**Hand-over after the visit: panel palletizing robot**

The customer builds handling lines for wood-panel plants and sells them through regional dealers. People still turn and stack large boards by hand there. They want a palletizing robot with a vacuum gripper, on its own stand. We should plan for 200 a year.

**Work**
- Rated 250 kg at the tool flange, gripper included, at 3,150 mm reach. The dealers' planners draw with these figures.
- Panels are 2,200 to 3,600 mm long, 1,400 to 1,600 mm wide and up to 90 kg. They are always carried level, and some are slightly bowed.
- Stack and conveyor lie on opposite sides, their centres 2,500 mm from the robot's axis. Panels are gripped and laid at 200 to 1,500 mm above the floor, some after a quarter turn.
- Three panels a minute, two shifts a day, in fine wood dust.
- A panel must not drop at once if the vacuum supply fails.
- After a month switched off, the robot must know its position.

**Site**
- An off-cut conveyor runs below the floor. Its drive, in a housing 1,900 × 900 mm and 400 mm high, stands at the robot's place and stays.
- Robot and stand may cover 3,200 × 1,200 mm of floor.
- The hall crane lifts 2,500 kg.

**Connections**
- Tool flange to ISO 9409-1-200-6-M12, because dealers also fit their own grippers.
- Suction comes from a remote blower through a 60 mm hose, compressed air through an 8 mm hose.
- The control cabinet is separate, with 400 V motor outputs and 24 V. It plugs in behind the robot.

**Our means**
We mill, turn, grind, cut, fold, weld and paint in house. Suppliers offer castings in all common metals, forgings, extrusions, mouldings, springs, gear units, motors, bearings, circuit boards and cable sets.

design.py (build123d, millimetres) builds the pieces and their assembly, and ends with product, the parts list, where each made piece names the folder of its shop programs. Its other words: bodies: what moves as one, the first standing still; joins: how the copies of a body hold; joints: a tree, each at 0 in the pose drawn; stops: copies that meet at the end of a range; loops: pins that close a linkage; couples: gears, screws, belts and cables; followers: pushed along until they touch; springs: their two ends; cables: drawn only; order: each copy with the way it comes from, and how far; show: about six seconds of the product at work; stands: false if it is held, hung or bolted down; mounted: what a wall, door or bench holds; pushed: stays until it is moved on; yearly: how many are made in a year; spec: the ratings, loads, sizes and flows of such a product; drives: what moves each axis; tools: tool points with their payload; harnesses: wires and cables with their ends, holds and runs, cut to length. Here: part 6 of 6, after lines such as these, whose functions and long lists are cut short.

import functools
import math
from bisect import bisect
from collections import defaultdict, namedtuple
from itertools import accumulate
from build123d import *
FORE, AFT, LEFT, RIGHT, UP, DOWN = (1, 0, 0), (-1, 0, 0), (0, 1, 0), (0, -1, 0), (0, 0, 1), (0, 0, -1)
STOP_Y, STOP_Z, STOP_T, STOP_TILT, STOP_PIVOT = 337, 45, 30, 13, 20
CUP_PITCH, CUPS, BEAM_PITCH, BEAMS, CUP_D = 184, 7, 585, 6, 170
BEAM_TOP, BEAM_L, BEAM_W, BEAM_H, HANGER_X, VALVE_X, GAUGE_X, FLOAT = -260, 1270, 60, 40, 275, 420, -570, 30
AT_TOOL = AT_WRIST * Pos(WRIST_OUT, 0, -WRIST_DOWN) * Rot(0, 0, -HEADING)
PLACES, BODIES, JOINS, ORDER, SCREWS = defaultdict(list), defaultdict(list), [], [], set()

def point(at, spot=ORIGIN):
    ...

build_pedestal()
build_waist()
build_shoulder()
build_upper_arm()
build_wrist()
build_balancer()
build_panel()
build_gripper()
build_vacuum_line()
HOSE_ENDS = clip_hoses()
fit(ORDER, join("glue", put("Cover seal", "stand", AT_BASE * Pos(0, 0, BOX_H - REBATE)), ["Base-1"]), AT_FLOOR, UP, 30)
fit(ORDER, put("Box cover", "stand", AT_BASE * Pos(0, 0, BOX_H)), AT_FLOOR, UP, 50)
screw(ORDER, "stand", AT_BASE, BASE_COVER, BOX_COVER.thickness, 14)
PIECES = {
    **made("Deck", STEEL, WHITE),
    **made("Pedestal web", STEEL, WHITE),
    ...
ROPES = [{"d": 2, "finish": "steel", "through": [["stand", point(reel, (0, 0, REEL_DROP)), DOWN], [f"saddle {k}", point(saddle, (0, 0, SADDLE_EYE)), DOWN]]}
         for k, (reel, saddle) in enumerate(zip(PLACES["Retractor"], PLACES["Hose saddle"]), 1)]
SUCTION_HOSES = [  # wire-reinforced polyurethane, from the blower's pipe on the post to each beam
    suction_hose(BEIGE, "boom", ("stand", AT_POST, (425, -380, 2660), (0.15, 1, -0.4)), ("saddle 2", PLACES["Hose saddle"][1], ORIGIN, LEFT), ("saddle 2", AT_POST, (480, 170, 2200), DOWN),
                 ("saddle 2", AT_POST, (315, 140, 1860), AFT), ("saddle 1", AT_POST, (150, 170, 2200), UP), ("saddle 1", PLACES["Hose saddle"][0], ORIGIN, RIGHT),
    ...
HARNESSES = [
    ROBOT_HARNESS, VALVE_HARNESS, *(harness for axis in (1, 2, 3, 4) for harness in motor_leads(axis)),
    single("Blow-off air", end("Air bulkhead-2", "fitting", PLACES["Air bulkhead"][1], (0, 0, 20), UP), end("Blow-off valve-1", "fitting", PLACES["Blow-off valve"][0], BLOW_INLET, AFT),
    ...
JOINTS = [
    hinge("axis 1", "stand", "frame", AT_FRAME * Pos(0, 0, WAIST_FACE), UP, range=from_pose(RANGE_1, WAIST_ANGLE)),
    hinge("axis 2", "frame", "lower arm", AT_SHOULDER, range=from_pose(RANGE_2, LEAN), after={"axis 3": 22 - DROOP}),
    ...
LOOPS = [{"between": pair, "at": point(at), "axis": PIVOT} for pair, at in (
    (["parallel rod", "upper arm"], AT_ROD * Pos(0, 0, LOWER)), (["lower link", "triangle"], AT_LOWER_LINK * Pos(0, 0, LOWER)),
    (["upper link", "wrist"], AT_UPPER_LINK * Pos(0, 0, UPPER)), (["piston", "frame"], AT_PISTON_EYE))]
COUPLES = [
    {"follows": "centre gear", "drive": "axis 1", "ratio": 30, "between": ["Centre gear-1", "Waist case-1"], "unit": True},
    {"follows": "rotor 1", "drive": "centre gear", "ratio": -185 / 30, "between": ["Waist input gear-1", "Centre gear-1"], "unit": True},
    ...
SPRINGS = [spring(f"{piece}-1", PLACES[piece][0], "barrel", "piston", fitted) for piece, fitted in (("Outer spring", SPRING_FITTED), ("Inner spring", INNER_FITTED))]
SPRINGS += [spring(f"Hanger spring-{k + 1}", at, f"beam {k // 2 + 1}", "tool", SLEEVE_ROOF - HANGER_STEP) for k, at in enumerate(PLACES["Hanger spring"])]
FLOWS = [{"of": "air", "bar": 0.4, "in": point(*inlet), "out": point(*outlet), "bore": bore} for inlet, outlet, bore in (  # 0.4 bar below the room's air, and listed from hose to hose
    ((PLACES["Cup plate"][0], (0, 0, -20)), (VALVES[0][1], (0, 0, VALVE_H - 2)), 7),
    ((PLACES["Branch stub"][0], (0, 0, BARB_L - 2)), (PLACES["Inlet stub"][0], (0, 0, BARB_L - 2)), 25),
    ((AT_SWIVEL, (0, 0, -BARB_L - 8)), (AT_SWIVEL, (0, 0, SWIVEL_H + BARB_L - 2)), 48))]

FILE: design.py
product = {
    "name": "Four-axis palletizing robot with vacuum panel gripper",
    "yearly": 200,
    "pieces": PIECES,
    "bodies": BODIES,
    "joins": JOINS,  # pressed dowels, keys, seals and cuffs are drawn at their nominal size, their grip lies in their tolerances
    "joints": JOINTS,
    "loops": LOOPS,
    "couples": COUPLES,
    "springs": SPRINGS,
    "stops": [{"joint": f"float {k}", "at": at, "between": [f"{piece}-{2 * k}", f"Hanger sleeve-{BEAMS + k}"]} for k in range(1, BEAMS + 1) for at, piece in ((0, "Stop nut"), (FLOAT, "Foot boss"))]
    + [{"joint": "stop pin", "at": at, "between": ["Stop pin-1", "Base-1"]} for at in (-2 * STOP_TILT, 0)],
    "followers": [{"joint": "stop pin", "between": ["Stop pin-1", "Frame-1"], "pushed": True}],
    "drives": [
        {"joint": "axis 1", "by": ["Main stator-3", "Main rotor-3"], "rated": 5000, "peak": 9000, "speed": 95, "brake": True},
        {"joint": "axis 2", "by": ["Main stator-1", "Main rotor-1"], "rated": 5400, "peak": 13000, "speed": 95, "brake": True},
        {"joint": "axis 3", "by": ["Main stator-2", "Main rotor-2"], "rated": 5400, "peak": 13000, "speed": 95, "brake": True},
        {"joint": "axis 4", "by": ["Wrist stator-1", "Wrist rotor-1"], "rated": 480, "peak": 1200, "speed": 240, "brake": True},
    ],
    "tools": [{"on": "Tool flange-1", "at": point(AT_TOOL), "payload_kg": 250}],  # the rating includes the gripper, which leaves about 110 kg for the panel
    "harnesses": HARNESSES,
    "cables": SUCTION_HOSES + ROPES,  # the hoses are hollow; a spiral wrap binds the bus and the air line to the black one
    "order": ORDER,  # a press holds the balancer's springs while it is closed, two service screws while it is hung in, and a crane the links until they are pinned
    "show": [
        {"move": {"axis 2": 34, "axis 3": 42}, "seconds": 1.3},
        {"move": {"axis 2": 22, "axis 3": 6}, "seconds": 1.1},
        {"move": {"axis 1": 180, "axis 4": 90, "axis 2": 26, "axis 3": 6}, "seconds": 2.2},
        {"move": {"axis 2": 65, "axis 3": 22}, "seconds": 1.2},
        {"move": {"axis 2": 26, "axis 3": 6}, "seconds": 1},
        {"move": {"axis 1": 0, "axis 4": 0}, "seconds": 2.2},
        {"move": {"axis 2": 0, "axis 3": 0}, "seconds": 0.6},
    ],
    "stands": False,
    "mounted": ["Sole plate-1", "Sole plate-2"],
    "spec": {"grams": 3140000, "loads": [{"on": "Tool flange-1", "newtons": 2450, "way": DOWN, "at": point(AT_TOOL)}], "flows": FLOWS},
}
